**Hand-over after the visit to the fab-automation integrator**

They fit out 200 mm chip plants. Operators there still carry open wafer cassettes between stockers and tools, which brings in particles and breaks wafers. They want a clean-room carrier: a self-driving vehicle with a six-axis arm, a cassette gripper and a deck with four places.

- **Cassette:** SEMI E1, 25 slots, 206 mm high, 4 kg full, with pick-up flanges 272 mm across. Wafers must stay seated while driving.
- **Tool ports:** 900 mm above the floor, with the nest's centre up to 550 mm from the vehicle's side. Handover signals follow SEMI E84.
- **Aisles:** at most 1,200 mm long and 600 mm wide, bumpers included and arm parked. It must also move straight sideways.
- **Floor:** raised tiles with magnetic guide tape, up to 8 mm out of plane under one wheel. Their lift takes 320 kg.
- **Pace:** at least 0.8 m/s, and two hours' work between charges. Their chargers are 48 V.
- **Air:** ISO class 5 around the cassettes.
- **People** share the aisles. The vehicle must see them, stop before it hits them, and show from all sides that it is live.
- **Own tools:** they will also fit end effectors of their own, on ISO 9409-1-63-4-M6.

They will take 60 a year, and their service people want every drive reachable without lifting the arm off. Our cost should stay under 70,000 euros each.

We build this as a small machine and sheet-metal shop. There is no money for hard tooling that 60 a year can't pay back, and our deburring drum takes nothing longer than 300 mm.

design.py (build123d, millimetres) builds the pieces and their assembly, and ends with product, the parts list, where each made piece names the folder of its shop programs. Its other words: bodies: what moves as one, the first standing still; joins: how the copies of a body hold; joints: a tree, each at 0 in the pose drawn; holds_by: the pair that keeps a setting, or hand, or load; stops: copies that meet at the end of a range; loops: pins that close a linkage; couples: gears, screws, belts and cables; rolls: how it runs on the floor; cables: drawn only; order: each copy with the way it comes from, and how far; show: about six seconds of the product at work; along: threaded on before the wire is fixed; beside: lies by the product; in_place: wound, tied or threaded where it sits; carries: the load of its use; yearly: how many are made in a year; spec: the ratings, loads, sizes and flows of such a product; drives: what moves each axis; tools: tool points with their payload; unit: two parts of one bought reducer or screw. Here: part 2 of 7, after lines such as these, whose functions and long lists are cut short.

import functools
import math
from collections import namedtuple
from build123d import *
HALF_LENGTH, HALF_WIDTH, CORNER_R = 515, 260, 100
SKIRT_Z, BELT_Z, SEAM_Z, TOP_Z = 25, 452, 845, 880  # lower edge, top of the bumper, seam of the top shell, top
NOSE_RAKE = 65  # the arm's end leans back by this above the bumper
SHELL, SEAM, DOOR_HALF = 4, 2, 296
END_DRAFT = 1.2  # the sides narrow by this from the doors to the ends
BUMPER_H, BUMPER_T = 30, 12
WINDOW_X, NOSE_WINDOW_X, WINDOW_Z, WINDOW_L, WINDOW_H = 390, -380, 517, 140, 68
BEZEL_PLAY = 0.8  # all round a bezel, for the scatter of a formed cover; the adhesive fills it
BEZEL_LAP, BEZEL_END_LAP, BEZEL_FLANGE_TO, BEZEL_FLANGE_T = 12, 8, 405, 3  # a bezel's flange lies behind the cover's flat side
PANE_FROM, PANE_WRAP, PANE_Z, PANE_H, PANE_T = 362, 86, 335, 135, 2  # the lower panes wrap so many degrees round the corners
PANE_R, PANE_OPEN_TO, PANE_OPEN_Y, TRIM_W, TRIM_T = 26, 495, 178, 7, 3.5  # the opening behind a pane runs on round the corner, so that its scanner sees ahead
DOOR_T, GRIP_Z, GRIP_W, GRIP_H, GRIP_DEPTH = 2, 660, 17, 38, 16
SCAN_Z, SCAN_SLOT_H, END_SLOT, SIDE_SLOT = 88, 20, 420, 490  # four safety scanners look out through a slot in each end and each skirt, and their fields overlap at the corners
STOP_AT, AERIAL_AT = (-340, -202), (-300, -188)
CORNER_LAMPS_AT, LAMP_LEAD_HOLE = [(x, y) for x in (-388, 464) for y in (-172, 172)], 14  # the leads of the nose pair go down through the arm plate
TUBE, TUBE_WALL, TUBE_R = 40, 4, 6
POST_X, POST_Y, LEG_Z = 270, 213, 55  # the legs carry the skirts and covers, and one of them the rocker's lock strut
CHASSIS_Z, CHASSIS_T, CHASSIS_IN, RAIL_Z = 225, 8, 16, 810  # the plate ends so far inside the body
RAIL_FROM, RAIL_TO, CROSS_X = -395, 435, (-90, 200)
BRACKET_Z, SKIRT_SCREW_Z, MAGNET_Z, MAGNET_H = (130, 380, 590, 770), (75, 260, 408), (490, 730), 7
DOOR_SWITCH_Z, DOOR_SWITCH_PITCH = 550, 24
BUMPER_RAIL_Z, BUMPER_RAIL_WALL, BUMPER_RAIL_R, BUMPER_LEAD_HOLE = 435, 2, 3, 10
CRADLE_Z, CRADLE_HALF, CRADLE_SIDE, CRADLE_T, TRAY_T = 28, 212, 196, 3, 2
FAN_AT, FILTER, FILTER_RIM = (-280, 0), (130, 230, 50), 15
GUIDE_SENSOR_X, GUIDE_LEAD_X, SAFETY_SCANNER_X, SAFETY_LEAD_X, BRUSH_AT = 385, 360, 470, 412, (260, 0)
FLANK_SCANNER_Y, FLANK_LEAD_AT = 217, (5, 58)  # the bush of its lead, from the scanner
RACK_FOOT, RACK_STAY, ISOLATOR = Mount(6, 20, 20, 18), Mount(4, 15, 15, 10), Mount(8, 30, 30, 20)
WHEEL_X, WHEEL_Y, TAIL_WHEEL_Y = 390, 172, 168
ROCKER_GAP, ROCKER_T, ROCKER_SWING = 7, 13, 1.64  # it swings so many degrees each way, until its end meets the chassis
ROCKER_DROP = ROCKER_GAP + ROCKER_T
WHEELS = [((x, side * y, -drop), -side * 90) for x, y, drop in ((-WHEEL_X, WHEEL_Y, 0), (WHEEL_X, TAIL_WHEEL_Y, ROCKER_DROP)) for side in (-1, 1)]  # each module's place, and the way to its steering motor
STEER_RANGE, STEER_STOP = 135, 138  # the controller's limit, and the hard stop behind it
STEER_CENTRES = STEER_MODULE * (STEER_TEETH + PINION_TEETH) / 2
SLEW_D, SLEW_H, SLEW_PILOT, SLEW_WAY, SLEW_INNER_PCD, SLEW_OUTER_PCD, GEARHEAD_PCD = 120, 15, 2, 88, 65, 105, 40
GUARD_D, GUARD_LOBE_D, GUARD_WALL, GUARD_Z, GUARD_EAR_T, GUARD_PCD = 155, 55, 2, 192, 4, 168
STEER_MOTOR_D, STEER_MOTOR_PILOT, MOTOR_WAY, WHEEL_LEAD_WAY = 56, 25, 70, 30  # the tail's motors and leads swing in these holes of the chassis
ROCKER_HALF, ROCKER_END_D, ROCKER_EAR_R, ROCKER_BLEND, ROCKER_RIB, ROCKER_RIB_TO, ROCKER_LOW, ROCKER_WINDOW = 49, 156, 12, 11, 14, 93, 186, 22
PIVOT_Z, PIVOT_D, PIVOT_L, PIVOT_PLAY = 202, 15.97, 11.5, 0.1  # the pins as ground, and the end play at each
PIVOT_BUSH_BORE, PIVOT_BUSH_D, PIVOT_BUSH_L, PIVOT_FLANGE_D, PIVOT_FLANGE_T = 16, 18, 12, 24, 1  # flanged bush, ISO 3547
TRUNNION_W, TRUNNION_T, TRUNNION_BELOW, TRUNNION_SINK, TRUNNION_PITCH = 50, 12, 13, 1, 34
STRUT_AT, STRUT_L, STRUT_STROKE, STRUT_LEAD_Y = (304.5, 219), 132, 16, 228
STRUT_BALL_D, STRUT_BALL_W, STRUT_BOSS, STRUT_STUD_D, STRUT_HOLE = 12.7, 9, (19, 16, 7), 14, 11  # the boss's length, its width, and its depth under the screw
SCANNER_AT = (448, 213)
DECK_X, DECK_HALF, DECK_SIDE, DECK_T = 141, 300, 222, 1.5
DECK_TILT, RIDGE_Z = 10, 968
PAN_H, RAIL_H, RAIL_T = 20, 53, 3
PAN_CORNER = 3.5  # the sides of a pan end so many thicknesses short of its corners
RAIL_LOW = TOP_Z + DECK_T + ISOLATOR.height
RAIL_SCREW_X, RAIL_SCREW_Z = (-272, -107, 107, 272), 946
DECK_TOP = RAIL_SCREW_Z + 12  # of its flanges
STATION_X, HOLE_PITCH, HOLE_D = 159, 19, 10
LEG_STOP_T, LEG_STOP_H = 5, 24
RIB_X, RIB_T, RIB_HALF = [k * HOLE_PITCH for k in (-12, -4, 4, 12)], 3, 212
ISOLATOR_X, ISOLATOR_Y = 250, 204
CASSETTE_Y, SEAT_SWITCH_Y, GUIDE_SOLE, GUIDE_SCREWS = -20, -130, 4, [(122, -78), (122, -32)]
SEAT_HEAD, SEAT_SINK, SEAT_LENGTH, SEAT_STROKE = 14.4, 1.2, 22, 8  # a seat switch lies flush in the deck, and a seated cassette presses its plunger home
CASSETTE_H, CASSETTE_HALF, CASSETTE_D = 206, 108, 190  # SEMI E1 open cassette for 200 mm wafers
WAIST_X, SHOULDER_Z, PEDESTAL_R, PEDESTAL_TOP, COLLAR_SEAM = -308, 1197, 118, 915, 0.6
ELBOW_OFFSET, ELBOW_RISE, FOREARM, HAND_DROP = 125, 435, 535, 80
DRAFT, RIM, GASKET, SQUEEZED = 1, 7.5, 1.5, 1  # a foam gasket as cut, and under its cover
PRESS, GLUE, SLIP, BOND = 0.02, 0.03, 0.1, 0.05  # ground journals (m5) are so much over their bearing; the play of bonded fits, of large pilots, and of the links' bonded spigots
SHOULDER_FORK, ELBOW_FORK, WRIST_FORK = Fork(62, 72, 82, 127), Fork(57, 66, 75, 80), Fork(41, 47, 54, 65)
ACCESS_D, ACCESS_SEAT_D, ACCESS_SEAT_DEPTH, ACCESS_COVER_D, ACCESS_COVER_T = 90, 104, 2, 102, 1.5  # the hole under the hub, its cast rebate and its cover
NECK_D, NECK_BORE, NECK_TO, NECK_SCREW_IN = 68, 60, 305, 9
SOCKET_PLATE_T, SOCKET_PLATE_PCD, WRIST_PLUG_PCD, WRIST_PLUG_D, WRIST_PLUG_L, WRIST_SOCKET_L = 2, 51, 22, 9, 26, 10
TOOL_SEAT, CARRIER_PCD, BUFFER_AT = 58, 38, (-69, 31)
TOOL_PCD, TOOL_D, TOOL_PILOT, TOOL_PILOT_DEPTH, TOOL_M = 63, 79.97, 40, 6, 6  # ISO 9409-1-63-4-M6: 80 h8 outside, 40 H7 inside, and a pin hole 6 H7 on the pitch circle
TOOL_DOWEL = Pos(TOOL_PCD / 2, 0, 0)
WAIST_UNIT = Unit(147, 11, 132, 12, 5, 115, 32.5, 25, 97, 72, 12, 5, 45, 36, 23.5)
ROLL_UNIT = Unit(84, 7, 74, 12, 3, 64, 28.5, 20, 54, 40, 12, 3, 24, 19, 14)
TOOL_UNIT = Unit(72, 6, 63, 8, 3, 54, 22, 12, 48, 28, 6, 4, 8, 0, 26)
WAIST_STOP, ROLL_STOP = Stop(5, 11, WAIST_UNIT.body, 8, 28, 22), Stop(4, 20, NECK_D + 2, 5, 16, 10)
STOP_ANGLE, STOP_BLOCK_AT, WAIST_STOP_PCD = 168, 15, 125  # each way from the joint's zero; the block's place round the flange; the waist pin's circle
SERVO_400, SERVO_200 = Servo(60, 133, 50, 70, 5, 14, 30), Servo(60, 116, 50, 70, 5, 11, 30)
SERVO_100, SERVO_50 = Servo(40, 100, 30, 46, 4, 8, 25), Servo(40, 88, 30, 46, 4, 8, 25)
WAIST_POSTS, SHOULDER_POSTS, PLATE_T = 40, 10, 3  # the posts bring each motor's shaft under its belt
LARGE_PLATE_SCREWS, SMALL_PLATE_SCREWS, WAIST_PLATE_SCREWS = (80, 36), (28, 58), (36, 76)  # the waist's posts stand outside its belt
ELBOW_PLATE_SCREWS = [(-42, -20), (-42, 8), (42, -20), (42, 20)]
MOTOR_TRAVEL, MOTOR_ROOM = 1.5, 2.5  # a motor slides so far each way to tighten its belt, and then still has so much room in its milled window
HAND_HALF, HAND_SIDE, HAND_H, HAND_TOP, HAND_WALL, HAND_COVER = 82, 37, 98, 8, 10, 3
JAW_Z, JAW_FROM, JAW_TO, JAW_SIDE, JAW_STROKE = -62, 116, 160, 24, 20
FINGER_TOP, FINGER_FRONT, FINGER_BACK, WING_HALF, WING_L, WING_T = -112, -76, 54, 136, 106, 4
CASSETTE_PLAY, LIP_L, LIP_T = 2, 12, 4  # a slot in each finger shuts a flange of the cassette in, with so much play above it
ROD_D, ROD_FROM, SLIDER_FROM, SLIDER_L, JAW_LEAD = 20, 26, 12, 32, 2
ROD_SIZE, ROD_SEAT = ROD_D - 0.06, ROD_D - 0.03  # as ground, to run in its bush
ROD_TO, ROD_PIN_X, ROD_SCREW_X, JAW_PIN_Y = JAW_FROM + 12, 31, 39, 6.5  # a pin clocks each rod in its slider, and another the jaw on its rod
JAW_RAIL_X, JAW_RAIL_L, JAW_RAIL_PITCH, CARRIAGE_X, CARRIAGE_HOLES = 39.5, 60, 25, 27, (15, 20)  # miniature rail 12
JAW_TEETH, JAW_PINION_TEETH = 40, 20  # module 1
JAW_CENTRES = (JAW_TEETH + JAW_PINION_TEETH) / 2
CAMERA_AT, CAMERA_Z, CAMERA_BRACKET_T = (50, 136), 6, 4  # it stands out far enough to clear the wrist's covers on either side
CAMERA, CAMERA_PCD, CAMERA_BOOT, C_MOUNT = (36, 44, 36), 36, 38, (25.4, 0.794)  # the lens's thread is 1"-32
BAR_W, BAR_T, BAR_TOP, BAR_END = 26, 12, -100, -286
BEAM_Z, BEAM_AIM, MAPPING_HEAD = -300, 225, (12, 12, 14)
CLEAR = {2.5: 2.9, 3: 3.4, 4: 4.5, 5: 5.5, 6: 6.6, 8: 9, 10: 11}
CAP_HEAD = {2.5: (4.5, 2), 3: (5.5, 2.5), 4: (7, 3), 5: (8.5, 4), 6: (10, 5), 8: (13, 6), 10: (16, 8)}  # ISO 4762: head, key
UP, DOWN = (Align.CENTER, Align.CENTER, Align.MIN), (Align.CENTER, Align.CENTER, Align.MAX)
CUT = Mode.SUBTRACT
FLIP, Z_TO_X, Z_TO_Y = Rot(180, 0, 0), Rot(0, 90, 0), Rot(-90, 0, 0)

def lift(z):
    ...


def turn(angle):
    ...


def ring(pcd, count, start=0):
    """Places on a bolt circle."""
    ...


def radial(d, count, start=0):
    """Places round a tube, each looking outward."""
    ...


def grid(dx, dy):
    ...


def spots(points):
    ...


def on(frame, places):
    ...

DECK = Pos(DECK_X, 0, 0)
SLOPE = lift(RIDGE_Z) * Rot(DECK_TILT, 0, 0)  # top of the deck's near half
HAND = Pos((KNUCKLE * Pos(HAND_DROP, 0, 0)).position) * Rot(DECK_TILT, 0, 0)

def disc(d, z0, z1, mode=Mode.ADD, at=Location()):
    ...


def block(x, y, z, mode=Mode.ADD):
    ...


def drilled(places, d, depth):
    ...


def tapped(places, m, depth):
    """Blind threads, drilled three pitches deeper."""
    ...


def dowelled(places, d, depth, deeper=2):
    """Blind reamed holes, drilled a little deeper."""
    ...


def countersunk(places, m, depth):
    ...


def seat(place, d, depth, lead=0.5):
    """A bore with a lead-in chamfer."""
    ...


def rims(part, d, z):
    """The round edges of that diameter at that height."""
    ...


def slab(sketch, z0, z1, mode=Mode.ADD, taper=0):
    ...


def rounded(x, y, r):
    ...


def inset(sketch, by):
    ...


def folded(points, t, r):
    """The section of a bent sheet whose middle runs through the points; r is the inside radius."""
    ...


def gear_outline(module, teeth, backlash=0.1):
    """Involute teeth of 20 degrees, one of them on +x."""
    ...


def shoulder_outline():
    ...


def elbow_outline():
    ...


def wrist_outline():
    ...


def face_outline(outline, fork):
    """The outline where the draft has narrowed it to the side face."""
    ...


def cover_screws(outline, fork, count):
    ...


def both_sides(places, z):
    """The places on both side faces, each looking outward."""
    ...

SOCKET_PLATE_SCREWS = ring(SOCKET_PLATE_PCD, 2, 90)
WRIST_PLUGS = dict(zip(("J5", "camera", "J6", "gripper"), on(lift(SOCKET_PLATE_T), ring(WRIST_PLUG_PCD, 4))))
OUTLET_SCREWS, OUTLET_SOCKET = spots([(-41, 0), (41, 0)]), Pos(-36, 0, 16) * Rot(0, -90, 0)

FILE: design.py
def make_mitre_carrier(stock=0):  # carries the tool axis's cross shaft and the wrist's far bearing
    with BuildPart() as carrier:
        disc(50 + PRESS + 2 * stock, 0, 10)
        disc(55, 0, 1)  # the bearing's shoulder; it shuts the knuckle's screw ways, and keeps the gears' grease in
        disc(27.98, -16, 0)
        chamfer(rims(carrier, 50 + PRESS + 2 * stock, 10) + rims(carrier, 27.98, -16), 0.5)
        drilled([lift(10)], 13, 26)
        seat(lift(10), 16 + GLUE, 5, 0.3)
        seat(lift(-16) * FLIP, 16 + GLUE, 5, 0.3)
        drilled(on(lift(10), ring(CARRIER_PCD, 3, 60)), CLEAR[3], 10)
        drilled(on(lift(10), ring(CARRIER_PCD, 3, 60)), 6, 3.5)
    return carrier.part


def make_cross_shaft():
    with BuildPart() as shaft:
        disc(8 - GLUE, 10, 70)
        disc(10, 29, 45)
        chamfer(rims(shaft, 8 - GLUE, 10) + rims(shaft, 8 - GLUE, 70), 0.5)
    return shaft.part


def make_tool_flange():
    unit = TOOL_UNIT
    face = HAND_DROP - TOOL_SEAT - unit.out
    with BuildPart() as flange:
        disc(TOOL_D, 0, face + 1)
        chamfer(flange.edges().filter_by(GeomType.CIRCLE), 0.5)
        seat(lift(face + 1), unit.out_d, 1, 0.3)
        seat(FLIP, TOOL_PILOT, TOOL_PILOT_DEPTH)
        disc(16, 0, face, CUT)
        countersunk(on(lift(TOOL_PILOT_DEPTH) * FLIP, ring(unit.out_pcd, unit.out_screws)), 4, face - TOOL_PILOT_DEPTH)
        drilled(on(FLIP, ring(TOOL_PCD, 4, 45)), TOOL_M, face + 1)
        drilled([TOOL_DOWEL * FLIP], 6.02, face + 1)
    return flange.part


def make_wrist_buffer():
    with BuildPart() as buffer:
        disc(14, 0.3 - WRIST_FORK.gap, WRIST_FORK.gap - 0.3)
        drilled(both_sides([Location()], WRIST_FORK.gap - 0.3), 4.1, 22)
    return buffer.part


# ======== Arm: plates and covers
def make_motor_plate(servo, size, screws, m):
    """The slots let the motor slide to tighten its belt."""
    with BuildPart() as plate:
        with BuildSketch():
            add(size)
            Circle(servo.pilot / 2 + 0.1, mode=CUT)
            with Locations(*ring(servo.pcd, 4, 45)):
                Circle(CLEAR[servo.m] / 2, mode=CUT)
            with Locations(*screws):
                SlotCenterToCenter(2 * MOTOR_TRAVEL, CLEAR[m], mode=CUT)
        extrude(amount=PLATE_T)
    return plate.part


def make_large_motor_plate():
    return make_motor_plate(SERVO_400, rounded((-47, 47), (-32, 32), 8), grid(*LARGE_PLATE_SCREWS), 4)


def make_waist_motor_plate():
    return make_motor_plate(SERVO_200, rounded((-32, 32), (-45, 45), 8), grid(*WAIST_PLATE_SCREWS), 4)


def make_elbow_motor_plate():
    with BuildSketch() as size:
        Polygon((-49, -31), (49, -31), (49, 29.5), (-28, 29.5), (-49, 14), align=None)
        fillet(size.vertices(), 3)
    return make_motor_plate(SERVO_200, size.sketch, spots(ELBOW_PLATE_SCREWS), 4)


def make_small_motor_plate():
    return make_motor_plate(SERVO_100, rounded((-22, 22), (-34, 34), 8), grid(*SMALL_PLATE_SCREWS), 3)


def make_stop_block(unit, stop, flush):
    """Its foot follows the reducer's flange, and the flanks of its nose lie square to the pin's path."""
    half = math.radians(180 - STOP_ANGLE)
    apex = stop.pin / 2 / math.sin(half)
    screws = [turn(side * 180 / unit.screws) * Pos(unit.pcd / 2, 0, stop.base) for side in (-1, 1)]
    with BuildPart() as piece:
        with BuildSketch() as foot:
            with BuildLine(mode=Mode.PRIVATE):
                arc = CenterArc((0, 0), unit.pcd / 2, -180 / unit.screws, 360 / unit.screws)
            SlotArc(arc, unit.pcd - unit.body - 1)
        extrude(amount=stop.base)
        with BuildSketch():
            Polygon((apex, 0), *[(apex + unit.od, side * unit.od * math.tan(half)) for side in (-1, 1)], align=None)
            add(foot.sketch, mode=Mode.INTERSECT)
            Circle(stop.bore / 2, mode=CUT)
        extrude(amount=stop.height)
        if flush:
            countersunk(screws, unit.m, stop.base)
        else:
            drilled(screws, CLEAR[unit.m], stop.base)
    return piece.part


def make_waist_stop():  # the pin passes close over its screws
    return make_stop_block(WAIST_UNIT, WAIST_STOP, flush=True)


def make_roll_stop():
    return make_stop_block(ROLL_UNIT, ROLL_STOP, flush=False)


def make_socket_plate():  # the wrist's leads end in its four sockets
    with BuildPart() as plate:
        disc(NECK_BORE - 1, 0, SOCKET_PLATE_T)
        drilled(WRIST_PLUGS.values(), WRIST_PLUG_D + 0.2, SOCKET_PLATE_T)
        drilled(on(lift(SOCKET_PLATE_T), SOCKET_PLATE_SCREWS), CLEAR[3], SOCKET_PLATE_T)
    return plate.part


def make_access_cover():  # bedded in sealant under the hub, it keeps the shoulder's belt dust from the wafers
    with BuildPart() as cover:
        disc(ACCESS_COVER_D, 0, ACCESS_COVER_T)
    return cover.part


COVER_T = 1.8
Side_ = namedtuple("Side_", "outline fork screws near far")  # depths of the covers on the belt side and on the cable side
SHOULDER_SIDE = Side_(shoulder_outline, SHOULDER_FORK, 8, 38, 22)
ELBOW_SIDE = Side_(elbow_outline, ELBOW_FORK, 6, 26, 22)
WRIST_SIDE = Side_(wrist_outline, WRIST_FORK, 6, 23, 21)


def cover_dome(side, depth, wall=0):
    with BuildPart() as dome:
        slab(inset(face_outline(side.outline(), side.fork), 6.6 + wall), 0, depth - wall, taper=3)
        fillet(dome.edges().group_by(Axis.Z)[-1], 8 - wall)
    return dome.part


def make_side_cover(side, depth, far=False):
    with BuildPart() as cover:
        slab(face_outline(side.outline(), side.fork), 0, COVER_T)
        add(cover_dome(side, depth))
        add(cover_dome(side, depth, COVER_T), mode=CUT)
        drilled(on(lift(COVER_T), cover_screws(side.outline(), side.fork, side.screws)), 3.2, COVER_T)
        if far:
            mirror(about=Plane.XY, mode=Mode.REPLACE)
    return cover.part


def make_gasket(side):
    outline = face_outline(side.outline(), side.fork)
    with BuildPart() as gasket:
        slab(outline, 0, GASKET)
        slab(inset(outline, RIM), 0, GASKET, CUT)
        drilled(on(lift(GASKET), cover_screws(side.outline(), side.fork, side.screws)), 3.2, GASKET)
    return gasket.part


def make_shoulder_belt_cover():
    return make_side_cover(SHOULDER_SIDE, SHOULDER_SIDE.near)


def make_shoulder_cable_cover():
    return make_side_cover(SHOULDER_SIDE, SHOULDER_SIDE.far, far=True)


def make_shoulder_gasket():
    return make_gasket(SHOULDER_SIDE)


def make_elbow_belt_cover():
    return make_side_cover(ELBOW_SIDE, ELBOW_SIDE.near)


def make_elbow_cable_cover():
    return make_side_cover(ELBOW_SIDE, ELBOW_SIDE.far, far=True)


def make_elbow_gasket():
    return make_gasket(ELBOW_SIDE)


def make_wrist_belt_cover():
    return make_side_cover(WRIST_SIDE, WRIST_SIDE.near)


def make_wrist_cable_cover():
    return make_side_cover(WRIST_SIDE, WRIST_SIDE.far, far=True)


def make_wrist_gasket():
    return make_gasket(WRIST_SIDE)


def make_cable_outlet():
    with BuildPart() as box:
        slab(rounded((-36, 36), (-13, 13), 3), 0, 28)
        fillet(box.edges().group_by(Axis.Z)[-1], 2)
        slab(rounded((-46, 46), (-13, 13), 3), 0, 3)
        with BuildSketch(Plane.XZ):  # the guard under the plug
            Polygon((-44, 0), (-44, 3), (-102, 3), (-124, 14), (-124, 8), (-104, 0), align=None)
        extrude(amount=10, both=True)
        block((-29, 33), (-10, 10), (0, 25), CUT)
        with BuildSketch(Plane(OUTLET_SOCKET * lift(-3))):  # holds the socket's nut
            RegularPolygon(7.2, 6, major_radius=False)
        extrude(amount=-4, mode=CUT)
        drilled([OUTLET_SOCKET], 12.3, 3)
        drilled(on(lift(3), OUTLET_SCREWS), CLEAR[3], 3)
    return box.part


# ======== Gripper
JAW_AXIS = Pos(0, 0, JAW_Z) * Z_TO_X
JAW_MOTOR_AXIS = Pos(0, 0, JAW_Z + JAW_CENTRES) * Z_TO_X
HAND_FRONT, HAND_BACK = Pos(0, -HAND_SIDE, 0) * Rot(90, 0, 0), Pos(0, HAND_SIDE, 0) * Z_TO_Y
HAND_POCKET, HAND_BACK_T = HAND_HALF - HAND_WALL, 6
TOP_SCREWS = grid(2 * HAND_HALF - HAND_WALL, 44)
COVER_SCREWS = [HAND_FRONT * Pos(x * (HAND_HALF - 6), z, 0) for x in (-1, 1) for z in (-17, -HAND_H + 9)]
GUIDE_RAIL_SCREWS = [HAND_BACK * Pos(side * JAW_RAIL_X + k * JAW_RAIL_PITCH, -JAW_Z, 0) for side in (-1, 1) for k in (-1, 1)]
WALL_SCREWS = [HAND_BACK * Pos(-5, z, 0) for z in (28, 68)]
BRACKET_SCREWS = [HAND_BACK * Pos(CAMERA_AT[0], z, 0) for z in (22, 40)]
SPARE_PORT = Pos(HAND_HALF, 12, -26) * Z_TO_X
LEAD_PORT = Pos(57, -9, 0)
BLOCK_TOP = HAND_SIDE - HAND_BACK_T - 13  # the guide carriage's face
SLIDER_SCREWS = [Pos(CARRIAGE_X - CARRIAGE_HOLES[0] / 2, -14, JAW_Z + side * CARRIAGE_HOLES[1] / 2) * Rot(90, 0, 0) for side in (-1, 1)]
CASSETTE = HAND.inverse() * DECK * SLOPE * Pos(STATION_X, CASSETTE_Y, 0)  # in the gripper's frame
WING_Z = CASSETTE.position.Z + CASSETTE_H - WING_T  # underside of the cassette's pick-up flanges
JAW_LOW, JAW_PLATE, LIP_TOP = round(WING_Z) - 8, 8, round(WING_Z) + WING_T + CASSETTE_PLAY + LIP_T
NEST_Y = round(CASSETTE.position.Y - WING_L / 2, 1)  # the middle of the flanges
FINGER_SCREWS = [Pos(JAW_TO, y, FINGER_TOP - 12) * Z_TO_X for y in (-40, 30)]
BAR_SCREWS = [Pos(JAW_TO - 4, FINGER_BACK, z) * Z_TO_Y for z in (-110, -134)]
BAR_FOOT = Pos(JAW_TO - BAR_W + 7, FINGER_BACK + BAR_T / 2, BAR_END) * turn(BEAM_AIM) * FLIP  # the mapping sensor hangs here, and looks along x
BEAM_DROP = BAR_END - BEAM_Z
CASSETTE_SENSOR = Pos(55, -25, -HAND_H)  # it looks down at the cassette's top
ROD_PIN, ROD_SCREW = (Pos(x, -14, JAW_Z) * Rot(90, 0, 0) for x in (ROD_PIN_X, ROD_SCREW_X))
JAW_PIN = Pos(0, JAW_PIN_Y, ROD_TO)


def make_gripper_top():
    with BuildPart() as plate:
        slab(rounded((-HAND_HALF, HAND_HALF), (-HAND_SIDE, HAND_SIDE), 2), 0, -HAND_TOP)
        disc(TOOL_PILOT - 0.03, 0, 3)  # ISO 9409-1 pilot
        chamfer(rims(plate, TOOL_PILOT - 0.03, 3), 0.5)
        drilled(ring(TOOL_PCD, 4, 45), CLEAR[TOOL_M], HAND_TOP)
        drilled(TOP_SCREWS, CLEAR[4], HAND_TOP)
        drilled([TOOL_DOWEL], 6 - PRESS, HAND_TOP)
        drilled([LEAD_PORT], 12, HAND_TOP)
    return plate.part


def make_gripper_body():
    front = -HAND_SIDE + HAND_COVER
    with BuildPart() as body:
        block((-HAND_HALF, HAND_HALF), (front, HAND_SIDE), (-HAND_H, -HAND_TOP))
        with BuildSketch(Plane.XZ.offset(HAND_BACK_T - HAND_SIDE)):
            add(rounded((-HAND_POCKET, HAND_POCKET), (8 - HAND_H, 20), 9))
        extrude(amount=2 * HAND_SIDE, mode=CUT)
        for side in (0, 180):
            seat(turn(side) * JAW_AXIS * lift(HAND_HALF), ROD_D + 3, HAND_WALL)
        tapped(on(lift(-HAND_TOP), TOP_SCREWS), 4, 10)
        tapped([place * lift(-HAND_COVER) for place in COVER_SCREWS], 3, 8)
        countersunk(GUIDE_RAIL_SCREWS, 4, HAND_BACK_T)
        countersunk(WALL_SCREWS, 4, HAND_BACK_T)
        drilled(BRACKET_SCREWS, 4, HAND_BACK_T)
        drilled([SPARE_PORT], 12, HAND_WALL)
        drilled([CASSETTE_SENSOR * FLIP], 8, 8)
    return body.part


def make_gripper_cover():
    with BuildPart() as cover:
        block((-HAND_HALF, HAND_HALF), (-HAND_SIDE, -HAND_SIDE + HAND_COVER), (-HAND_H, -HAND_TOP))
        drilled(COVER_SCREWS, CLEAR[3], HAND_COVER)
    return cover.part


def make_screw_wall():  # carries the jaw screw's bearing and the jaw motor
    with BuildPart() as wall:
        block((-9, -1), (-14, HAND_SIDE - HAND_BACK_T), (JAW_Z - 14, -18))
        seat(JAW_AXIS * lift(-1), 16 + GLUE, 5, 0.3)
        drilled([JAW_AXIS * lift(-1)], 13, 8)
        drilled([JAW_MOTOR_AXIS * lift(-1)], 10, 8)
        countersunk(on(JAW_MOTOR_AXIS * lift(-1), ring(17, 2, 90)), 3, 8)
        tapped([place * lift(-HAND_BACK_T) for place in WALL_SCREWS], 4, 8)
    return wall.part


JAW_FACE, JAW_HUB = 5, 10.6


def hub_screw(bore):
    return lift((JAW_FACE + JAW_HUB) / 2) * radial(bore + 8, 1)[0]


def make_spur_gear(teeth, bore):
    with BuildPart() as gear:
        slab(gear_outline(1, teeth), 0, JAW_FACE)
        disc(bore + 8, 0, JAW_HUB)
        seat(lift(JAW_HUB), bore + 0.02, JAW_HUB, 0.3)
        drilled([hub_screw(bore)], 3, 4 + bore / 2)
    return gear.part


def make_jaw_gear():
    return make_spur_gear(JAW_TEETH, 8)


def make_jaw_pinion():
    return make_spur_gear(JAW_PINION_TEETH, 4)


def make_jaw_slider():
    end = SLIDER_FROM + SLIDER_L
    with BuildPart() as slider:
        block((SLIDER_FROM, end), (-14, BLOCK_TOP), (JAW_Z - 14, JAW_Z + 14))
        seat(JAW_AXIS * lift(end), ROD_SEAT, end - ROD_FROM)
        drilled([JAW_AXIS * lift(end)], 14 + GLUE, SLIDER_L)
        drilled(SLIDER_SCREWS, CLEAR[3], 14 + BLOCK_TOP)
        drilled([ROD_PIN], 4.02, 6)
        drilled([ROD_SCREW], 4, 6)
    return slider.part


def make_jaw_rod():
    with BuildPart() as rod:
        disc(ROD_SIZE, ROD_FROM, ROD_TO)
        chamfer(rod.edges().filter_by(GeomType.CIRCLE), 0.5)
        disc(9, ROD_FROM, 58, CUT)
        tapped([lift(ROD_TO)], 6, 14)
        drilled([JAW_AXIS.inverse() * ROD_PIN], 4 - PRESS, 14)
        dowelled([JAW_PIN], 3 - PRESS, 5, 0.5)
    return rod.part


def make_jaw():
    back = JAW_TO - JAW_PLATE
    with BuildPart() as jaw:
        with BuildSketch(Plane.YZ.offset(JAW_FROM)) as head:
            with Locations((0, JAW_Z - 3)):
                Rectangle(2 * JAW_SIDE, 64)
            chamfer(head.vertices().group_by(Axis.Y)[-1], 7)
        extrude(amount=JAW_TO - JAW_FROM)
        with BuildSketch(Plane.YZ.offset(back)) as plate:
            Polygon((-JAW_SIDE, -80), (-JAW_SIDE, FINGER_TOP + 4), (FINGER_FRONT, FINGER_TOP - 4), (FINGER_FRONT, JAW_LOW), (FINGER_BACK, JAW_LOW), (FINGER_BACK, BAR_TOP), (JAW_SIDE, BAR_TOP), (JAW_SIDE, -80), align=None)
            fillet([v for v in plate.vertices() if abs(abs(v.X) - JAW_SIDE) < 0.1 and v.Y < -90], 6)
        extrude(amount=JAW_PLATE)
        seat(JAW_AXIS * lift(JAW_FROM) * FLIP, ROD_SEAT, ROD_TO - JAW_FROM)
        dowelled([JAW_AXIS * JAW_PIN * FLIP], 3.02, 6)
        drilled([JAW_AXIS * lift(JAW_TO)], CLEAR[6], JAW_TO - JAW_FROM)
        drilled([JAW_AXIS * lift(JAW_TO)], 11, 7)
        countersunk(FINGER_SCREWS, 4, JAW_PLATE)
        tapped(BAR_SCREWS, 3, 8)
    return jaw.part


def make_left_jaw():
    with BuildPart() as jaw:
        add(make_jaw())
        mirror(about=Plane.YZ, mode=Mode.REPLACE)
    return jaw.part


def finger_slot():
    """Closed at both ends, so that the cassette can't slide out. At every place it is gripped alike, with its open side toward the camera."""
    height = WING_T + CASSETTE_PLAY
    with BuildSketch(Plane.YZ.offset(WING_HALF + 0.5)) as slot:
        with Locations((NEST_Y, WING_Z + height / 2)):
            SlotCenterToCenter(WING_L + 1, height)
    return slot.sketch


def make_finger():
    back, face = JAW_TO - JAW_PLATE, WING_HALF - LIP_L
    with BuildPart() as finger:
        block((WING_HALF + 0.5, back), (FINGER_FRONT, FINGER_BACK), (JAW_LOW, FINGER_TOP))
        block((face, back), (FINGER_FRONT, FINGER_BACK), (JAW_LOW, LIP_TOP))
        extrude(finger_slot(), amount=LIP_L + 0.5, dir=(-1, 0, 0), mode=CUT)
        chamfer(finger.faces().sort_by(Axis.X)[0].inner_wires()[0].edges(), 1)
        tapped([place * lift(-JAW_PLATE) for place in FINGER_SCREWS], 4, 9)
    return finger.part


def make_left_finger():
    with BuildPart() as finger:
        add(make_finger())
        mirror(about=Plane.YZ, mode=Mode.REPLACE)
    return finger.part


def make_sensor_bar():
    """Carries the wafer mapping sensor down the cassette's open side."""
    with BuildPart() as bar:
        slab(rounded((JAW_TO - BAR_W, JAW_TO), (FINGER_BACK, FINGER_BACK + BAR_T), 3), BAR_TOP, BAR_END)
        drilled([place * lift(BAR_T) for place in BAR_SCREWS], CLEAR[3], BAR_T)
        tapped([BAR_FOOT], 5, 12)
    return bar.part


CAMERA_SCREWS = on(Pos(*CAMERA_AT, CAMERA_Z - CAMERA_BRACKET_T) * FLIP, ring(CAMERA_PCD, 2, 90))


def make_camera_bracket():
    (x, y), t = CAMERA_AT, CAMERA_BRACKET_T
    with BuildPart() as bracket:
        extrude(Plane.YZ.offset(x - CAMERA[0] / 2) * folded([(HAND_SIDE + t / 2, -48), (HAND_SIDE + t / 2, CAMERA_Z - t / 2), (y + 25, CAMERA_Z - t / 2)], t, 5), amount=CAMERA[0], dir=(1, 0, 0))
        drilled([Pos(x, y, CAMERA_Z)], 28, t)
        drilled(CAMERA_SCREWS, CLEAR[3], t)
        drilled([place * lift(t) for place in BRACKET_SCREWS], CLEAR[4], t)
    return bracket.part


# ======== Deck
def bent_along_x(points, half, t, r):
    extrude(Plane.YZ.offset(-half) * folded(points, t, r), amount=2 * half, dir=(1, 0, 0))


def bent_along_y(points, half, t, r):
    extrude(Plane.XZ.offset(half) * folded(points, t, r), amount=2 * half, dir=(0, 1, 0))


def pan(half_x, half_y, height, t):
    """A tray with four folded sides and open corners."""
    for bent, half, other in ((bent_along_x, half_y, half_x), (bent_along_y, half_x, half_y)):
        side = half - t / 2
        bent([(-side, height), (-side, t / 2), (side, t / 2), (side, height)], other - PAN_CORNER * t, t, t)


ISOLATORS = grid(2 * ISOLATOR_X, 2 * ISOLATOR_Y)
STATIONS = [turn(side) * SLOPE * Pos(x, 0, 0) for side in (0, 180) for x in (-STATION_X, STATION_X)]
RAIL_SCREWS = [Pos(x, -DECK_SIDE, RAIL_SCREW_Z) * Rot(90, 0, 0) for x in RAIL_SCREW_X]
GUIDE_SPOTS = [(side * x, y) for side in (1, -1) for x, y in GUIDE_SCREWS]
DECK_LEAD = (0, 100)  # the seat switches' lead goes down here


def make_deck_pan():
    with BuildPart() as tray:
        pan(DECK_HALF + 3, DECK_SIDE, PAN_H, DECK_T)
        drilled(on(lift(DECK_T), ISOLATORS), CLEAR[ISOLATOR.m], DECK_T)
        drilled([Pos(side * (DECK_HALF - 14 - i * HOLE_PITCH), j * HOLE_PITCH, DECK_T) for side in (-1, 1) for i in range(2) for j in range(-9, 10)], HOLE_D, DECK_T)
        drilled([Pos(*DECK_LEAD, DECK_T)], 16, DECK_T)
    return tray.part

def make_deck_rail():
    y, z = -DECK_SIDE + RAIL_T / 2, RAIL_LOW + RAIL_T / 2
    with BuildPart() as rail:
        bent_along_x([(y, RAIL_LOW + RAIL_H), (y, z), (y + 32, z)], DECK_HALF, RAIL_T, RAIL_T)
        fillet(rail.edges().filter_by(Axis.Y).group_by(Axis.Z)[-1], 8)
        drilled(RAIL_SCREWS, CLEAR[4], RAIL_T)
        drilled([Pos(x, -ISOLATOR_Y, RAIL_LOW + RAIL_T) for x in (-ISOLATOR_X, ISOLATOR_X)], CLEAR[ISOLATOR.m], RAIL_T)
    return rail.part


def make_deck():
    side, tilt = DECK_SIDE - RAIL_T - DECK_T / 2, math.radians(DECK_TILT)
    ridge = RIDGE_Z - DECK_T / 2 / math.cos(tilt)
    eave = ridge - side * math.tan(tilt)
    taken = [(station + x, y) for station in (-STATION_X, STATION_X) for x, y in GUIDE_SPOTS]
    holes = [((i - 14.5) * HOLE_PITCH, -16 - j * HOLE_PITCH) for i in range(30) for j in range(11)]
    holes = [(x, y) for x, y in holes if min(math.dist((x, y), spot) for spot in taken) > 12 and (abs(abs(x) - STATION_X) > 32 or abs(y - SEAT_SWITCH_Y) > 40)]
    with BuildPart() as deck:
        bent_along_x([(-side, DECK_TOP), (-side, eave), (0, ridge), (side, eave), (side, DECK_TOP)], DECK_HALF - 4, DECK_T, DECK_T)
        drilled([turn(half) * SLOPE * Pos(x, y, 0.5) for half in (0, 180) for x, y in holes], HOLE_D, DECK_T + 1)
        drilled([station * Pos(x, y, 0.5) for station in STATIONS for x, y in GUIDE_SPOTS], CLEAR[4], DECK_T + 1)
        drilled([station * Pos(0, SEAT_SWITCH_Y, 0.5) for station in STATIONS], 12.2, DECK_T + 1)
        with Locations(*[station * Pos(0, SEAT_SWITCH_Y, 0.5) for station in STATIONS]):
            Cone(SEAT_HEAD / 2 - SEAT_SINK, SEAT_HEAD / 2 + 0.5, SEAT_SINK + 0.5, align=DOWN, mode=CUT)
        drilled([turn(half) * place for half in (0, 180) for place in RAIL_SCREWS], CLEAR[4], RAIL_T + DECK_T)
    return deck.part


def make_deck_rib():  # carries the ridge on to the rails' flanges
    tilt, low = math.radians(DECK_TILT), RAIL_LOW + RAIL_T
    under = lambda y: (y, RIDGE_Z - DECK_T / math.cos(tilt) - abs(y) * math.tan(tilt))
    with BuildPart() as rib:
        with BuildSketch(Plane.YZ):
            Polygon((-RIB_HALF, low), (RIB_HALF, low), under(RIB_HALF), under(4), under(-4), under(-RIB_HALF), align=None)
        extrude(amount=RIB_T / 2, both=True)
    return rib.part


LEG_STOP_Y = RAIL_T + DECK_T - DECK_SIDE


def make_leg_stop():
    """The cassettes lean their legs on this strip."""
    with BuildPart() as strip:
        extrude(Plane.XZ.offset(-LEG_STOP_Y) * rounded((4 - DECK_HALF, DECK_HALF - 4), (RAIL_SCREW_Z - LEG_STOP_H / 2, RAIL_SCREW_Z + LEG_STOP_H / 2), 3), amount=LEG_STOP_T, dir=(0, 1, 0))
        drilled([place * lift(-RAIL_T - DECK_T) for place in RAIL_SCREWS], 5.5, LEG_STOP_T)  # wide, as acetal grows more than steel
    return strip.part


def make_right_guide():
    """A corner nest; its slopes lead the cassette in, and its sole carries the cassette's corner."""
    x, y = CASSETTE_HALF + 1, CASSETTE_Y + 1
    with BuildPart() as guide:
        with BuildSketch(Plane.XZ.offset(92)):
            Polygon((x, 0), (x + 26, 0), (x + 26, 40), (x + 17, 40), (x, 6), align=None)
        extrude(amount=-66)
        with BuildSketch(Plane.YZ.offset(x - 42)):
            Polygon((y, 0), (y + 16, 0), (y + 16, 34), (y + 11, 34), (y, 6), align=None)
        extrude(amount=50)
        block((x, x + 26), (-27, y + 16), (0, 6))
        with BuildSketch() as sole:
            Polygon((x, -92), (x, y + 16), (x - 72, y + 16), (x - 72, y + 4), (x - 42, y - 4), (x - 42, -92), align=None)
            fillet(sole.vertices().sort_by_distance((x - 42, y - 4))[0], 12)
        extrude(amount=GUIDE_SOLE)
        drilled([Pos(*spot) * FLIP for spot in GUIDE_SCREWS], 3.1, 11)
    return guide.part


def make_left_guide():
    with BuildPart() as guide:
        add(make_right_guide())
        mirror(about=Plane.YZ, mode=Mode.REPLACE)
    return guide.part


# ======== Body shells
NOSE_X, EDGE_R, DISH_DEPTH = -HALF_LENGTH + NOSE_RAKE, TOP_Z - SEAM_Z, 10
COVER_FROM, COVER_RISE = DOOR_HALF + SEAM, SEAM_Z - BELT_Z - SEAM
NOSE_TILT = math.degrees(math.atan2(NOSE_RAKE, COVER_RISE))
NOSE_PANEL = Pos(-HALF_LENGTH + NOSE_RAKE * 0.7, 0, BELT_Z + 1 + COVER_RISE * 0.7) * Rot(0, NOSE_TILT - 90, 0)
SOCKET, RESET, RELEASE, SELECTOR, CHARGE_SOCKET = (NOSE_PANEL * Pos(0, 55 * k, 0) for k in range(-2, 3))  # pendant, reset, brake release and its selector, charger


def half_width(x, wall=0):
    """Of the ends, at that distance from the middle."""
    return HALF_WIDTH - (x - COVER_FROM) * math.tan(math.radians(END_DRAFT)) - wall / math.cos(math.radians(END_DRAFT))


def top_dome(wall=0):
    ends = (NOSE_X + wall, HALF_LENGTH - wall)
    side = [(ends[0], half_width(-ends[0], wall)), (-COVER_FROM, HALF_WIDTH - wall), (COVER_FROM, HALF_WIDTH - wall), (ends[1], half_width(ends[1], wall))]
    with BuildPart() as dome:
        with BuildSketch(Plane.XY.offset(SEAM_Z)) as plan:
            Polygon(*[(x, -y) for x, y in side], *side[::-1], align=None)
            fillet([v for v in plan.vertices() if abs(v.X) > COVER_FROM + 1], CORNER_R - wall)
            fillet([v for v in plan.vertices() if abs(abs(v.X) - COVER_FROM) < 1], 2000)
        extrude(amount=EDGE_R - wall)
        fillet(dome.edges().group_by(Axis.Z)[-1], EDGE_R - 1 - wall)
    return dome.part


def make_top_shell():
    with BuildPart() as shell:
        add(top_dome())
        add(top_dome(SHELL), mode=CUT)
        drilled([Pos(WAIST_X, 0, TOP_Z)], 2 * PEDESTAL_R + 4, EDGE_R - 15)
        drilled(on(DECK * lift(TOP_Z), ISOLATORS), CLEAR[ISOLATOR.m], SHELL)
        drilled([DECK * Pos(*DECK_LEAD, TOP_Z)], 22.3, SHELL)
        drilled([Pos(*STOP_AT, TOP_Z)], 22.3, SHELL)  # IEC 60947-5-1 panel hole
        drilled([Pos(*AERIAL_AT, TOP_Z)], 10, SHELL)
        drilled(on(lift(TOP_Z), spots(CORNER_LAMPS_AT)), 10, SHELL)
    return shell.part


def make_nose_cap():
    half = HALF_WIDTH - CORNER_R - 4
    with BuildPart() as cap:
        slab(rounded((NOSE_X - 3, DECK_X - DECK_HALF - 12), (-half, half), 8), SEAM_Z + 2, TOP_Z + 3)
        fillet(cap.edges().group_by(Axis.Z)[-1], 2.5)
        add(top_dome(), mode=CUT)
        drilled([Pos(WAIST_X, 0, TOP_Z + 3)], 2 * PEDESTAL_R + 1, 10)
    return cap.part


def end_plan(wall=0, reach=COVER_FROM, rounding=True):
    side = [(x, half_width(x, wall)) for x in (reach, HALF_LENGTH - wall if rounding else 1.1 * HALF_LENGTH)]
    with BuildSketch() as plan:
        Polygon(*[(x, -y) for x, y in side], *side[::-1], align=None)
        if rounding:
            fillet(plan.vertices().group_by(Axis.X)[-1], CORNER_R - wall)
    return plan.sketch


def end_dome(z0, z1, dish, wall=0, reach=COVER_FROM):
    """An end of the body, with the shallow dish that stiffens it."""
    grow = wall * math.tan(math.radians(22.5))
    with BuildPart() as dome:
        slab(end_plan(wall, reach), z0, z1)
        extrude(Plane.YZ.offset(HALF_LENGTH - wall) * rounded((-140 - grow, 140 + grow), (dish[0] - grow, dish[1] + grow), 24 + grow), amount=DISH_DEPTH, dir=(-1, 0, 0), taper=45, mode=CUT)
        for depth, radius in ((0, 10 - wall), (DISH_DEPTH, 6 + wall)):
            fillet([e for e in dome.edges() if abs(e.center().X - HALF_LENGTH + wall + depth) < 0.01 and dish[0] - 5 < e.center().Z < dish[1] + 5 and abs(e.center().Y) < 145], radius)
    return dome.part


def nose_dome(wall=0, reach=COVER_FROM, over=0):
    front = Plane(NOSE_PANEL * lift(-wall))
    with BuildPart() as dome:
        slab(turn(180) * end_plan(wall, reach, False), BELT_Z + 1 - over, SEAM_Z - 1 + over)
        split(bisect_by=front, keep=Keep.BOTTOM)
        fillet([e for e in dome.edges() if e.center().X < -400 and abs(e.tangent_at(0.5).Z) > 0.9], CORNER_R - wall)
    return dome.part


UPPER_DISH, LOWER_DISH = (620, 810), (250, 400)
BUMPER_Z, END_LEAD_X, SIDE_LEAD_X = BELT_Z - BUMPER_H / 2, 345, 200  # the bumpers' leads go in here
PANE_SPAN, PANE_END_DEPTH = (PANE_Z - PANE_H / 2 + 10, PANE_Z + PANE_H / 2 - 10), 29
PANE_OPENING = rounded((PANE_FROM + 12, PANE_OPEN_TO), PANE_SPAN, 8)
PANE_END_OPENINGS = [rounded(y, PANE_SPAN, 6) for y in ((24 - HALF_WIDTH, -PANE_OPEN_Y), (PANE_OPEN_Y, HALF_WIDTH - 24))]
END_OPENING, SIDE_OPENING = (rounded((-width / 2, width / 2), (SCAN_Z - SCAN_SLOT_H / 2, SCAN_Z + SCAN_SLOT_H / 2), 8) for width in (END_SLOT, SIDE_SLOT))
END_OPENING_DEPTH = 21  # it runs on into the corners


def window_opening(x, play=0):
    return rounded((x - WINDOW_L / 2 + play, x + WINDOW_L / 2 - play), (WINDOW_Z - WINDOW_H / 2 + play, WINDOW_Z + WINDOW_H / 2 - play), 6 - play)


def through_sides(sketch):
    extrude(Plane.XZ * sketch, amount=HALF_WIDTH + 1, both=True, mode=CUT)


def make_tail_cover():
    span = (BELT_Z + 1, SEAM_Z - 1, UPPER_DISH)
    with BuildPart() as cover:
        add(end_dome(*span))
        add(end_dome(*span, SHELL), mode=CUT)
        through_sides(window_opening(WINDOW_X))
    return cover.part


def make_nose_cover():
    with BuildPart() as cover:
        add(nose_dome())
        add(nose_dome(SHELL), mode=CUT)
        through_sides(window_opening(NOSE_WINDOW_X))
        drilled([place * lift(1) for place in (SOCKET, CHARGE_SOCKET)], 20, SHELL + 2)
        drilled([place * lift(1) for place in (RESET, RELEASE, SELECTOR)], 22.3, SHELL + 2)  # IEC 60947-5-1 panel holes
    return cover.part


def make_lower_cover():
    span = (SKIRT_Z, BELT_Z, LOWER_DISH)
    with BuildPart() as cover:
        add(end_dome(*span))
        add(end_dome(*span, SHELL), mode=CUT)
        through_sides(PANE_OPENING)
        for opening in PANE_END_OPENINGS:
            extrude(Plane.YZ.offset(HALF_LENGTH) * opening, amount=PANE_END_DEPTH, dir=(-1, 0, 0), mode=CUT)
        drilled([Pos(END_LEAD_X, -HALF_WIDTH, BUMPER_Z) * Rot(90, 0, 0)], 7, 2 * SHELL)
        extrude(Plane.YZ.offset(HALF_LENGTH) * END_OPENING, amount=END_OPENING_DEPTH, dir=(-1, 0, 0), mode=CUT)
    return cover.part


BEZEL_FLOOR = -HALF_WIDTH + 16
GLASS = (WINDOW_X - 44, WINDOW_X + 66), (WINDOW_Z - 24, WINDOW_Z + 24)


def make_window_bezel():
    """Goes into the opening from inside, until its flange lies on the cover; its mouth opens toward the door."""
    ends, half = (WINDOW_X - WINDOW_L / 2 - BEZEL_END_LAP, BEZEL_FLANGE_TO), WINDOW_H / 2 + BEZEL_LAP
    front, back = ([(x, -half_width(x, SHELL + BOND + t)) for x in ends] for t in (0, BEZEL_FLANGE_T))
    with BuildPart() as bezel:
        extrude(Plane.XZ.offset(HALF_WIDTH) * window_opening(WINDOW_X, BEZEL_PLAY), amount=19, dir=(0, 1, 0))
        slab(end_plan(), 0, 1000, Mode.INTERSECT)
        with BuildSketch(Plane.XY.offset(WINDOW_Z)):
            Polygon(*front, *back[::-1], align=None)
        extrude(amount=half, both=True)
        with BuildSketch(Plane.XZ.offset(HALF_WIDTH + 1)):
            add(rounded((WINDOW_X - 68, WINDOW_X + 68), (WINDOW_Z - 32, WINDOW_Z + 32), 4))
        with BuildSketch(Plane.XZ.offset(-BEZEL_FLOOR)):
            add(rounded((GLASS[0][0] - 0.5, GLASS[0][1] + 0.5), (GLASS[1][0] - 0.5, GLASS[1][1] + 0.5), 3))
        loft(mode=CUT)
        through_sides(rounded((WINDOW_X - 25, WINDOW_X + 45), (WINDOW_Z - 12, WINDOW_Z + 12), 3))
    return bezel.part


def make_window_glass():
    with BuildPart() as glass:
        extrude(Plane.XZ.offset(-BEZEL_FLOOR) * rounded(*GLASS, 3), amount=PANE_T, dir=(0, -1, 0))
    return glass.part


CORNER = HALF_LENGTH - CORNER_R, half_width(HALF_LENGTH - CORNER_R, CORNER_R)  # the centre of the rounded corners


def corner_shape(t, grow=0):
    """The pane's outline, grown all round, as a skin of that thickness on the corner."""
    r, half, wrap = PANE_R + grow, PANE_H / 2 + grow, PANE_WRAP + math.degrees(grow / CORNER_R)
    with BuildPart() as skin:
        with BuildSketch(Plane.YZ) as section:
            with Locations((-CORNER_R - t / 2, 0)):
                Rectangle(t, 2 * half)
        revolve(section.sketch, Axis.Z, wrap)
        block((PANE_FROM - grow - CORNER[0], 0), (-CORNER_R - t, -CORNER_R), (-half, half))
        fillet(skin.edges().filter_by(Axis.Y).group_by(Axis.X)[0], r)
        with BuildSketch(mode=Mode.PRIVATE) as tips:
            Rectangle(2 * r, 2 * half + 10)
            add(rounded((-3 * r, 0), (-half, half), r), mode=CUT)
        extrude(turn(wrap - 1) * (Plane.XZ.offset(80) * tips.sketch), amount=30, mode=CUT)
    return skin.part


def make_corner_pane():
    return corner_shape(PANE_T)


def side_panel(z0, z1):
    y, inner = -HALF_WIDTH + DOOR_T / 2, -HALF_WIDTH + 16
    bent_along_x([(inner, z1 - DOOR_T / 2), (y, z1 - DOOR_T / 2), (y, z0 + DOOR_T / 2), (inner, z0 + DOOR_T / 2)], DOOR_HALF, DOOR_T, DOOR_T)


def post_face(heights, out=0):
    """Places on the near posts' outer faces."""
    return [Pos(x, -POST_Y - TUBE / 2 - out, z) * Rot(90, 0, 0) for x in (-POST_X, POST_X) for z in heights]


PANEL_GAP = HALF_WIDTH - DOOR_T - POST_Y - TUBE / 2
SIDE_LEAD = Pos(SIDE_LEAD_X, -HALF_WIDTH, BUMPER_Z) * Rot(90, 0, 0)


def make_door():
    with BuildPart() as door:
        side_panel(BELT_Z, SEAM_Z - SEAM)
        for x in (-DOOR_HALF, DOOR_HALF):  # finger notches
            through_sides(rounded((x - GRIP_W, x + GRIP_W), (GRIP_Z - GRIP_H / 2, GRIP_Z + GRIP_H / 2), 3))
    return door.part


def make_finger_cup():
    """Closes a door's notch from behind; the fingers hook under the door's skin."""
    with BuildPart() as cup:
        slab(rounded((-GRIP_W - 20, 0), (-GRIP_H / 2 - 6, GRIP_H / 2 + 6), 3), 0, -GRIP_DEPTH)
        slab(rounded((-GRIP_W - 14, -1.5), (-GRIP_H / 2, GRIP_H / 2), 3), 0, 2 - GRIP_DEPTH, CUT)
    return cup.part


def make_skirt():
    with BuildPart() as skirt:
        side_panel(SKIRT_Z, BELT_Z)
        countersunk(post_face(SKIRT_SCREW_Z, PANEL_GAP + DOOR_T), 3, DOOR_T)  # flush, and painted like the skirt
        drilled([SIDE_LEAD], 7, DOOR_T)
        through_sides(SIDE_OPENING)
    return skirt.part


def make_bumper_rail():  # fills the gap behind a side bumper, and takes its load to the posts
    with BuildPart() as rail:
        with BuildSketch(Plane.YZ):
            with Locations((DOOR_T + PANEL_GAP / 2 - HALF_WIDTH, BUMPER_RAIL_Z)):
                RectangleRounded(PANEL_GAP, PANEL_GAP, BUMPER_RAIL_R)
                RectangleRounded(PANEL_GAP - 2 * BUMPER_RAIL_WALL, PANEL_GAP - 2 * BUMPER_RAIL_WALL, BUMPER_RAIL_R - BUMPER_RAIL_WALL, mode=CUT)
        extrude(amount=POST_X + TUBE / 2, both=True)
        drilled(post_face([BUMPER_RAIL_Z], BUMPER_RAIL_WALL), CLEAR[5], BUMPER_RAIL_WALL)
        drilled(post_face([BUMPER_RAIL_Z], PANEL_GAP), 11, BUMPER_RAIL_WALL)  # its screws go in through here
        drilled([SIDE_LEAD * lift(-DOOR_T)], BUMPER_LEAD_HOLE, PANEL_GAP)
    return rail.part


def make_cover_bracket():
    with BuildPart() as bracket:
        bent_along_y([(-12, 1), (23, 1), *[(x, half_width(POST_X + x, SHELL + 1.05) - POST_Y - TUBE / 2) for x in (23, 58)]], 15, 2, 2)
        drilled([lift(2)], CLEAR[4], 2)
    return bracket.part


# ======== Frame and running gear
def square_tube(z0, z1):
    with BuildSketch() as section:
        RectangleRounded(TUBE, TUBE, TUBE_R)
        RectangleRounded(TUBE - 2 * TUBE_WALL, TUBE - 2 * TUBE_WALL, TUBE_R - TUBE_WALL, mode=CUT)
    slab(section.sketch, z0, z1)


def make_upright(z0, z1):
    switch = tuple(DOOR_SWITCH_Z + side * DOOR_SWITCH_PITCH / 2 for side in (-1, 1))
    with BuildPart() as post:
        square_tube(z0, z1)
        for m, heights in ((4, BRACKET_Z + MAGNET_Z + switch), (3, SKIRT_SCREW_Z), (5, [BUMPER_RAIL_Z])):
            for z in heights:
                if z0 < z < z1:
                    drilled([Pos(0, -TUBE / 2, z) * Rot(90, 0, 0)], m, TUBE_WALL)
    return post.part


CHASSIS_TOP = CHASSIS_Z + CHASSIS_T


def make_post():
    return make_upright(CHASSIS_TOP, RAIL_Z)


def make_leg():
    """The lock strut's stud stands in the lower cross hole, and its upper screw goes in through the other."""
    face = Pos(-TUBE / 2, POST_Y - STRUT_AT[1], PIVOT_Z) * turn(180)
    with BuildPart() as leg:
        add(make_upright(LEG_Z, CHASSIS_Z))
        drilled([face * lift(-STRUT_L) * Z_TO_X], STRUT_HOLE, TUBE_WALL)
        drilled([face * Z_TO_X], STRUT_HOLE, TUBE)
    return leg.part


STRUT_STUD_L = STRUT_AT[0] - STRUT_BALL_W / 2 - POST_X - TUBE / 2


def make_strut_stud():
    with BuildPart() as stud:
        disc(STRUT_STUD_D, 0, STRUT_STUD_L)
        disc(STRUT_HOLE - SLIP, -TUBE_WALL, 0)
        chamfer(rims(stud, STRUT_HOLE - SLIP, -TUBE_WALL) + rims(stud, STRUT_STUD_D, STRUT_STUD_L), 0.5)
        drilled([lift(STRUT_STUD_L)], 6, STRUT_STUD_L + TUBE_WALL)
    return stud.part


def make_top_rail():
    with BuildPart() as rail:
        square_tube(RAIL_FROM, RAIL_TO)
    return rail.part


RACK_MOUNT_Y = 22


def make_cross_rail():
    with BuildPart() as rail:
        square_tube(TUBE / 2 - POST_Y, POST_Y - TUBE / 2)
        drilled([Pos(0, TUBE / 2, RACK_MOUNT_Y) * Z_TO_Y], RACK_STAY.m, TUBE_WALL)
    return rail.part


def make_deck_stud():
    with BuildPart() as stud:
        disc(20, RAIL_Z + TUBE, TOP_Z - SHELL)
        tapped([lift(TOP_Z - SHELL)], ISOLATOR.m, 17)
    return stud.part


MODULES = [Pos(at) * turn(angle) for at, angle in WHEELS]
NOSE_MODULES, TAIL_MODULES = MODULES[:2], MODULES[2:]
OVER_TAIL_WHEELS = on(lift(CHASSIS_TOP + ROCKER_DROP), TAIL_MODULES)
STEER_MOTOR = Pos(STEER_CENTRES, 0, 0)
CRADLE_SCREWS = spots([(x, y) for x in (-CRADLE_HALF - 20, CRADLE_HALF + 20) for y in (-175, -120, 120, 175)])
SCANNERS = [Pos(i * SCANNER_AT[0], j * SCANNER_AT[1], 0) for i in (-1, 1) for j in (-1, 1)]
PAIR, WIDE_PAIR, SLEW_TURN = ring(16, 2, 90), ring(50, 2, 90), turn(22.5)
FAN_SCREWS = grid(FILTER[0] - FILTER_RIM, 180)
SLEW_SCREWS = on(SLEW_TURN, ring(SLEW_OUTER_PCD, 8))
GUARD_SCREWS = [turn(angle) * Pos(GUARD_PCD / 2, 0, 0) for angle in (-100, -45, 45, 100)]
GUIDE_SENSORS, GUIDE_LEADS, END_SCANNERS, END_LEADS = ([turn(end) * Pos(x, 0, 0) for end in (180, 0)] for x in (GUIDE_SENSOR_X, GUIDE_LEAD_X, SAFETY_SCANNER_X, SAFETY_LEAD_X))
FLANK_SCANNERS = ring(2 * FLANK_SCANNER_Y, 2, -90)
SAFETY_SCANNERS, SAFETY_LEADS = END_SCANNERS + FLANK_SCANNERS, END_LEADS + [place * Pos(*FLANK_LEAD_AT) for place in FLANK_SCANNERS]
STALKS = GUIDE_SENSORS + spots([BRUSH_AT])
STOP_SCREW = Pos(SLEW_INNER_PCD / 2, 0, 0)
ROCKER, ROCKER_Z, ROCKER_TOP = Pos(WHEEL_X, 0, 0), CHASSIS_Z - ROCKER_DROP, CHASSIS_Z - ROCKER_GAP
ROCKER_MODULES, PIVOT_BORES = on(ROCKER.inverse(), TAIL_MODULES), on(lift(PIVOT_Z), radial(2 * ROCKER_HALF, 2))
TRUNNIONS, TRUNNION_TOP = on(ROCKER, ring(2 * (ROCKER_HALF + PIVOT_FLANGE_T + PIVOT_PLAY) + TRUNNION_T, 2)), CHASSIS_Z + TRUNNION_SINK - PIVOT_Z
TRUNNION_SCREWS = ring(TRUNNION_PITCH, 2, 90)
STRUT, STRUT_LEAD = Pos(*STRUT_AT, PIVOT_Z), Pos(STRUT_AT[0], STRUT_LEAD_Y, 0)
STRUT_EYES = [lift(z) * turn(180) * Z_TO_X for z in (0, -STRUT_L)]


def chassis_outline():
    side = [(x, half_width(abs(x), CHASSIS_IN)) for x in (CHASSIS_IN - HALF_LENGTH, -COVER_FROM, COVER_FROM, HALF_LENGTH - CHASSIS_IN)]
    with BuildSketch() as plan:
        Polygon(*[(x, -y) for x, y in side], *side[::-1], align=None)
        fillet([v for v in plan.vertices() if abs(v.X) > COVER_FROM + 1], CORNER_R - CHASSIS_IN)
    return plan.sketch


def steering_way(milled=False):
    """The wheel's lead comes up through here, and the head of the stop screw meets the tongue."""
    half = math.radians(180 - STEER_STOP) - math.asin(CAP_HEAD[5][0] / SLEW_INNER_PCD)
    with BuildSketch() as opening:
        Circle(SLEW_WAY / 2)
        Polygon(*[(-r * math.cos(half), side * r * math.sin(half)) for r, side in ((26, -1), (26, 1), (60, 1), (60, -1))], align=None, mode=CUT)
        if milled:
            fillet(opening.vertices().group_by(Axis.X)[0], 4.5)
    return opening.sketch


def module_seats(modules, opening, t):
    """Where the steering bearings and motors are bolted to a plate of that thickness."""
    under = [module * lift(CHASSIS_Z) * FLIP for module in modules]
    for place in under:
        slab(Pos(place.position) * opening, 0, t, CUT)
    drilled(under, SLEW_D + 0.05, SLEW_PILOT)
    drilled(under, SLEW_WAY + 2, SLEW_PILOT + 1)
    drilled([place * screw for place in under for screw in SLEW_SCREWS], 5, t)
    drilled([place * STEER_MOTOR for place in under], STEER_MOTOR_PILOT, t)
    drilled([place * STEER_MOTOR * screw for place in under for screw in ring(GEARHEAD_PCD, 4, 45)], CLEAR[5], t)


def trunnion_seat():
    """It lines a trunnion up, and lets it slide up to its bush."""
    x, y = TRUNNION_T / 2 + 4, TRUNNION_W / 2 + SLIP / 2
    return rounded((-x, x), (-y, y), 3.5)


def filter_way():
    x, y = (size / 2 - FILTER_RIM for size in FILTER[:2])
    return rounded((-x, x), (-y, y), 12)
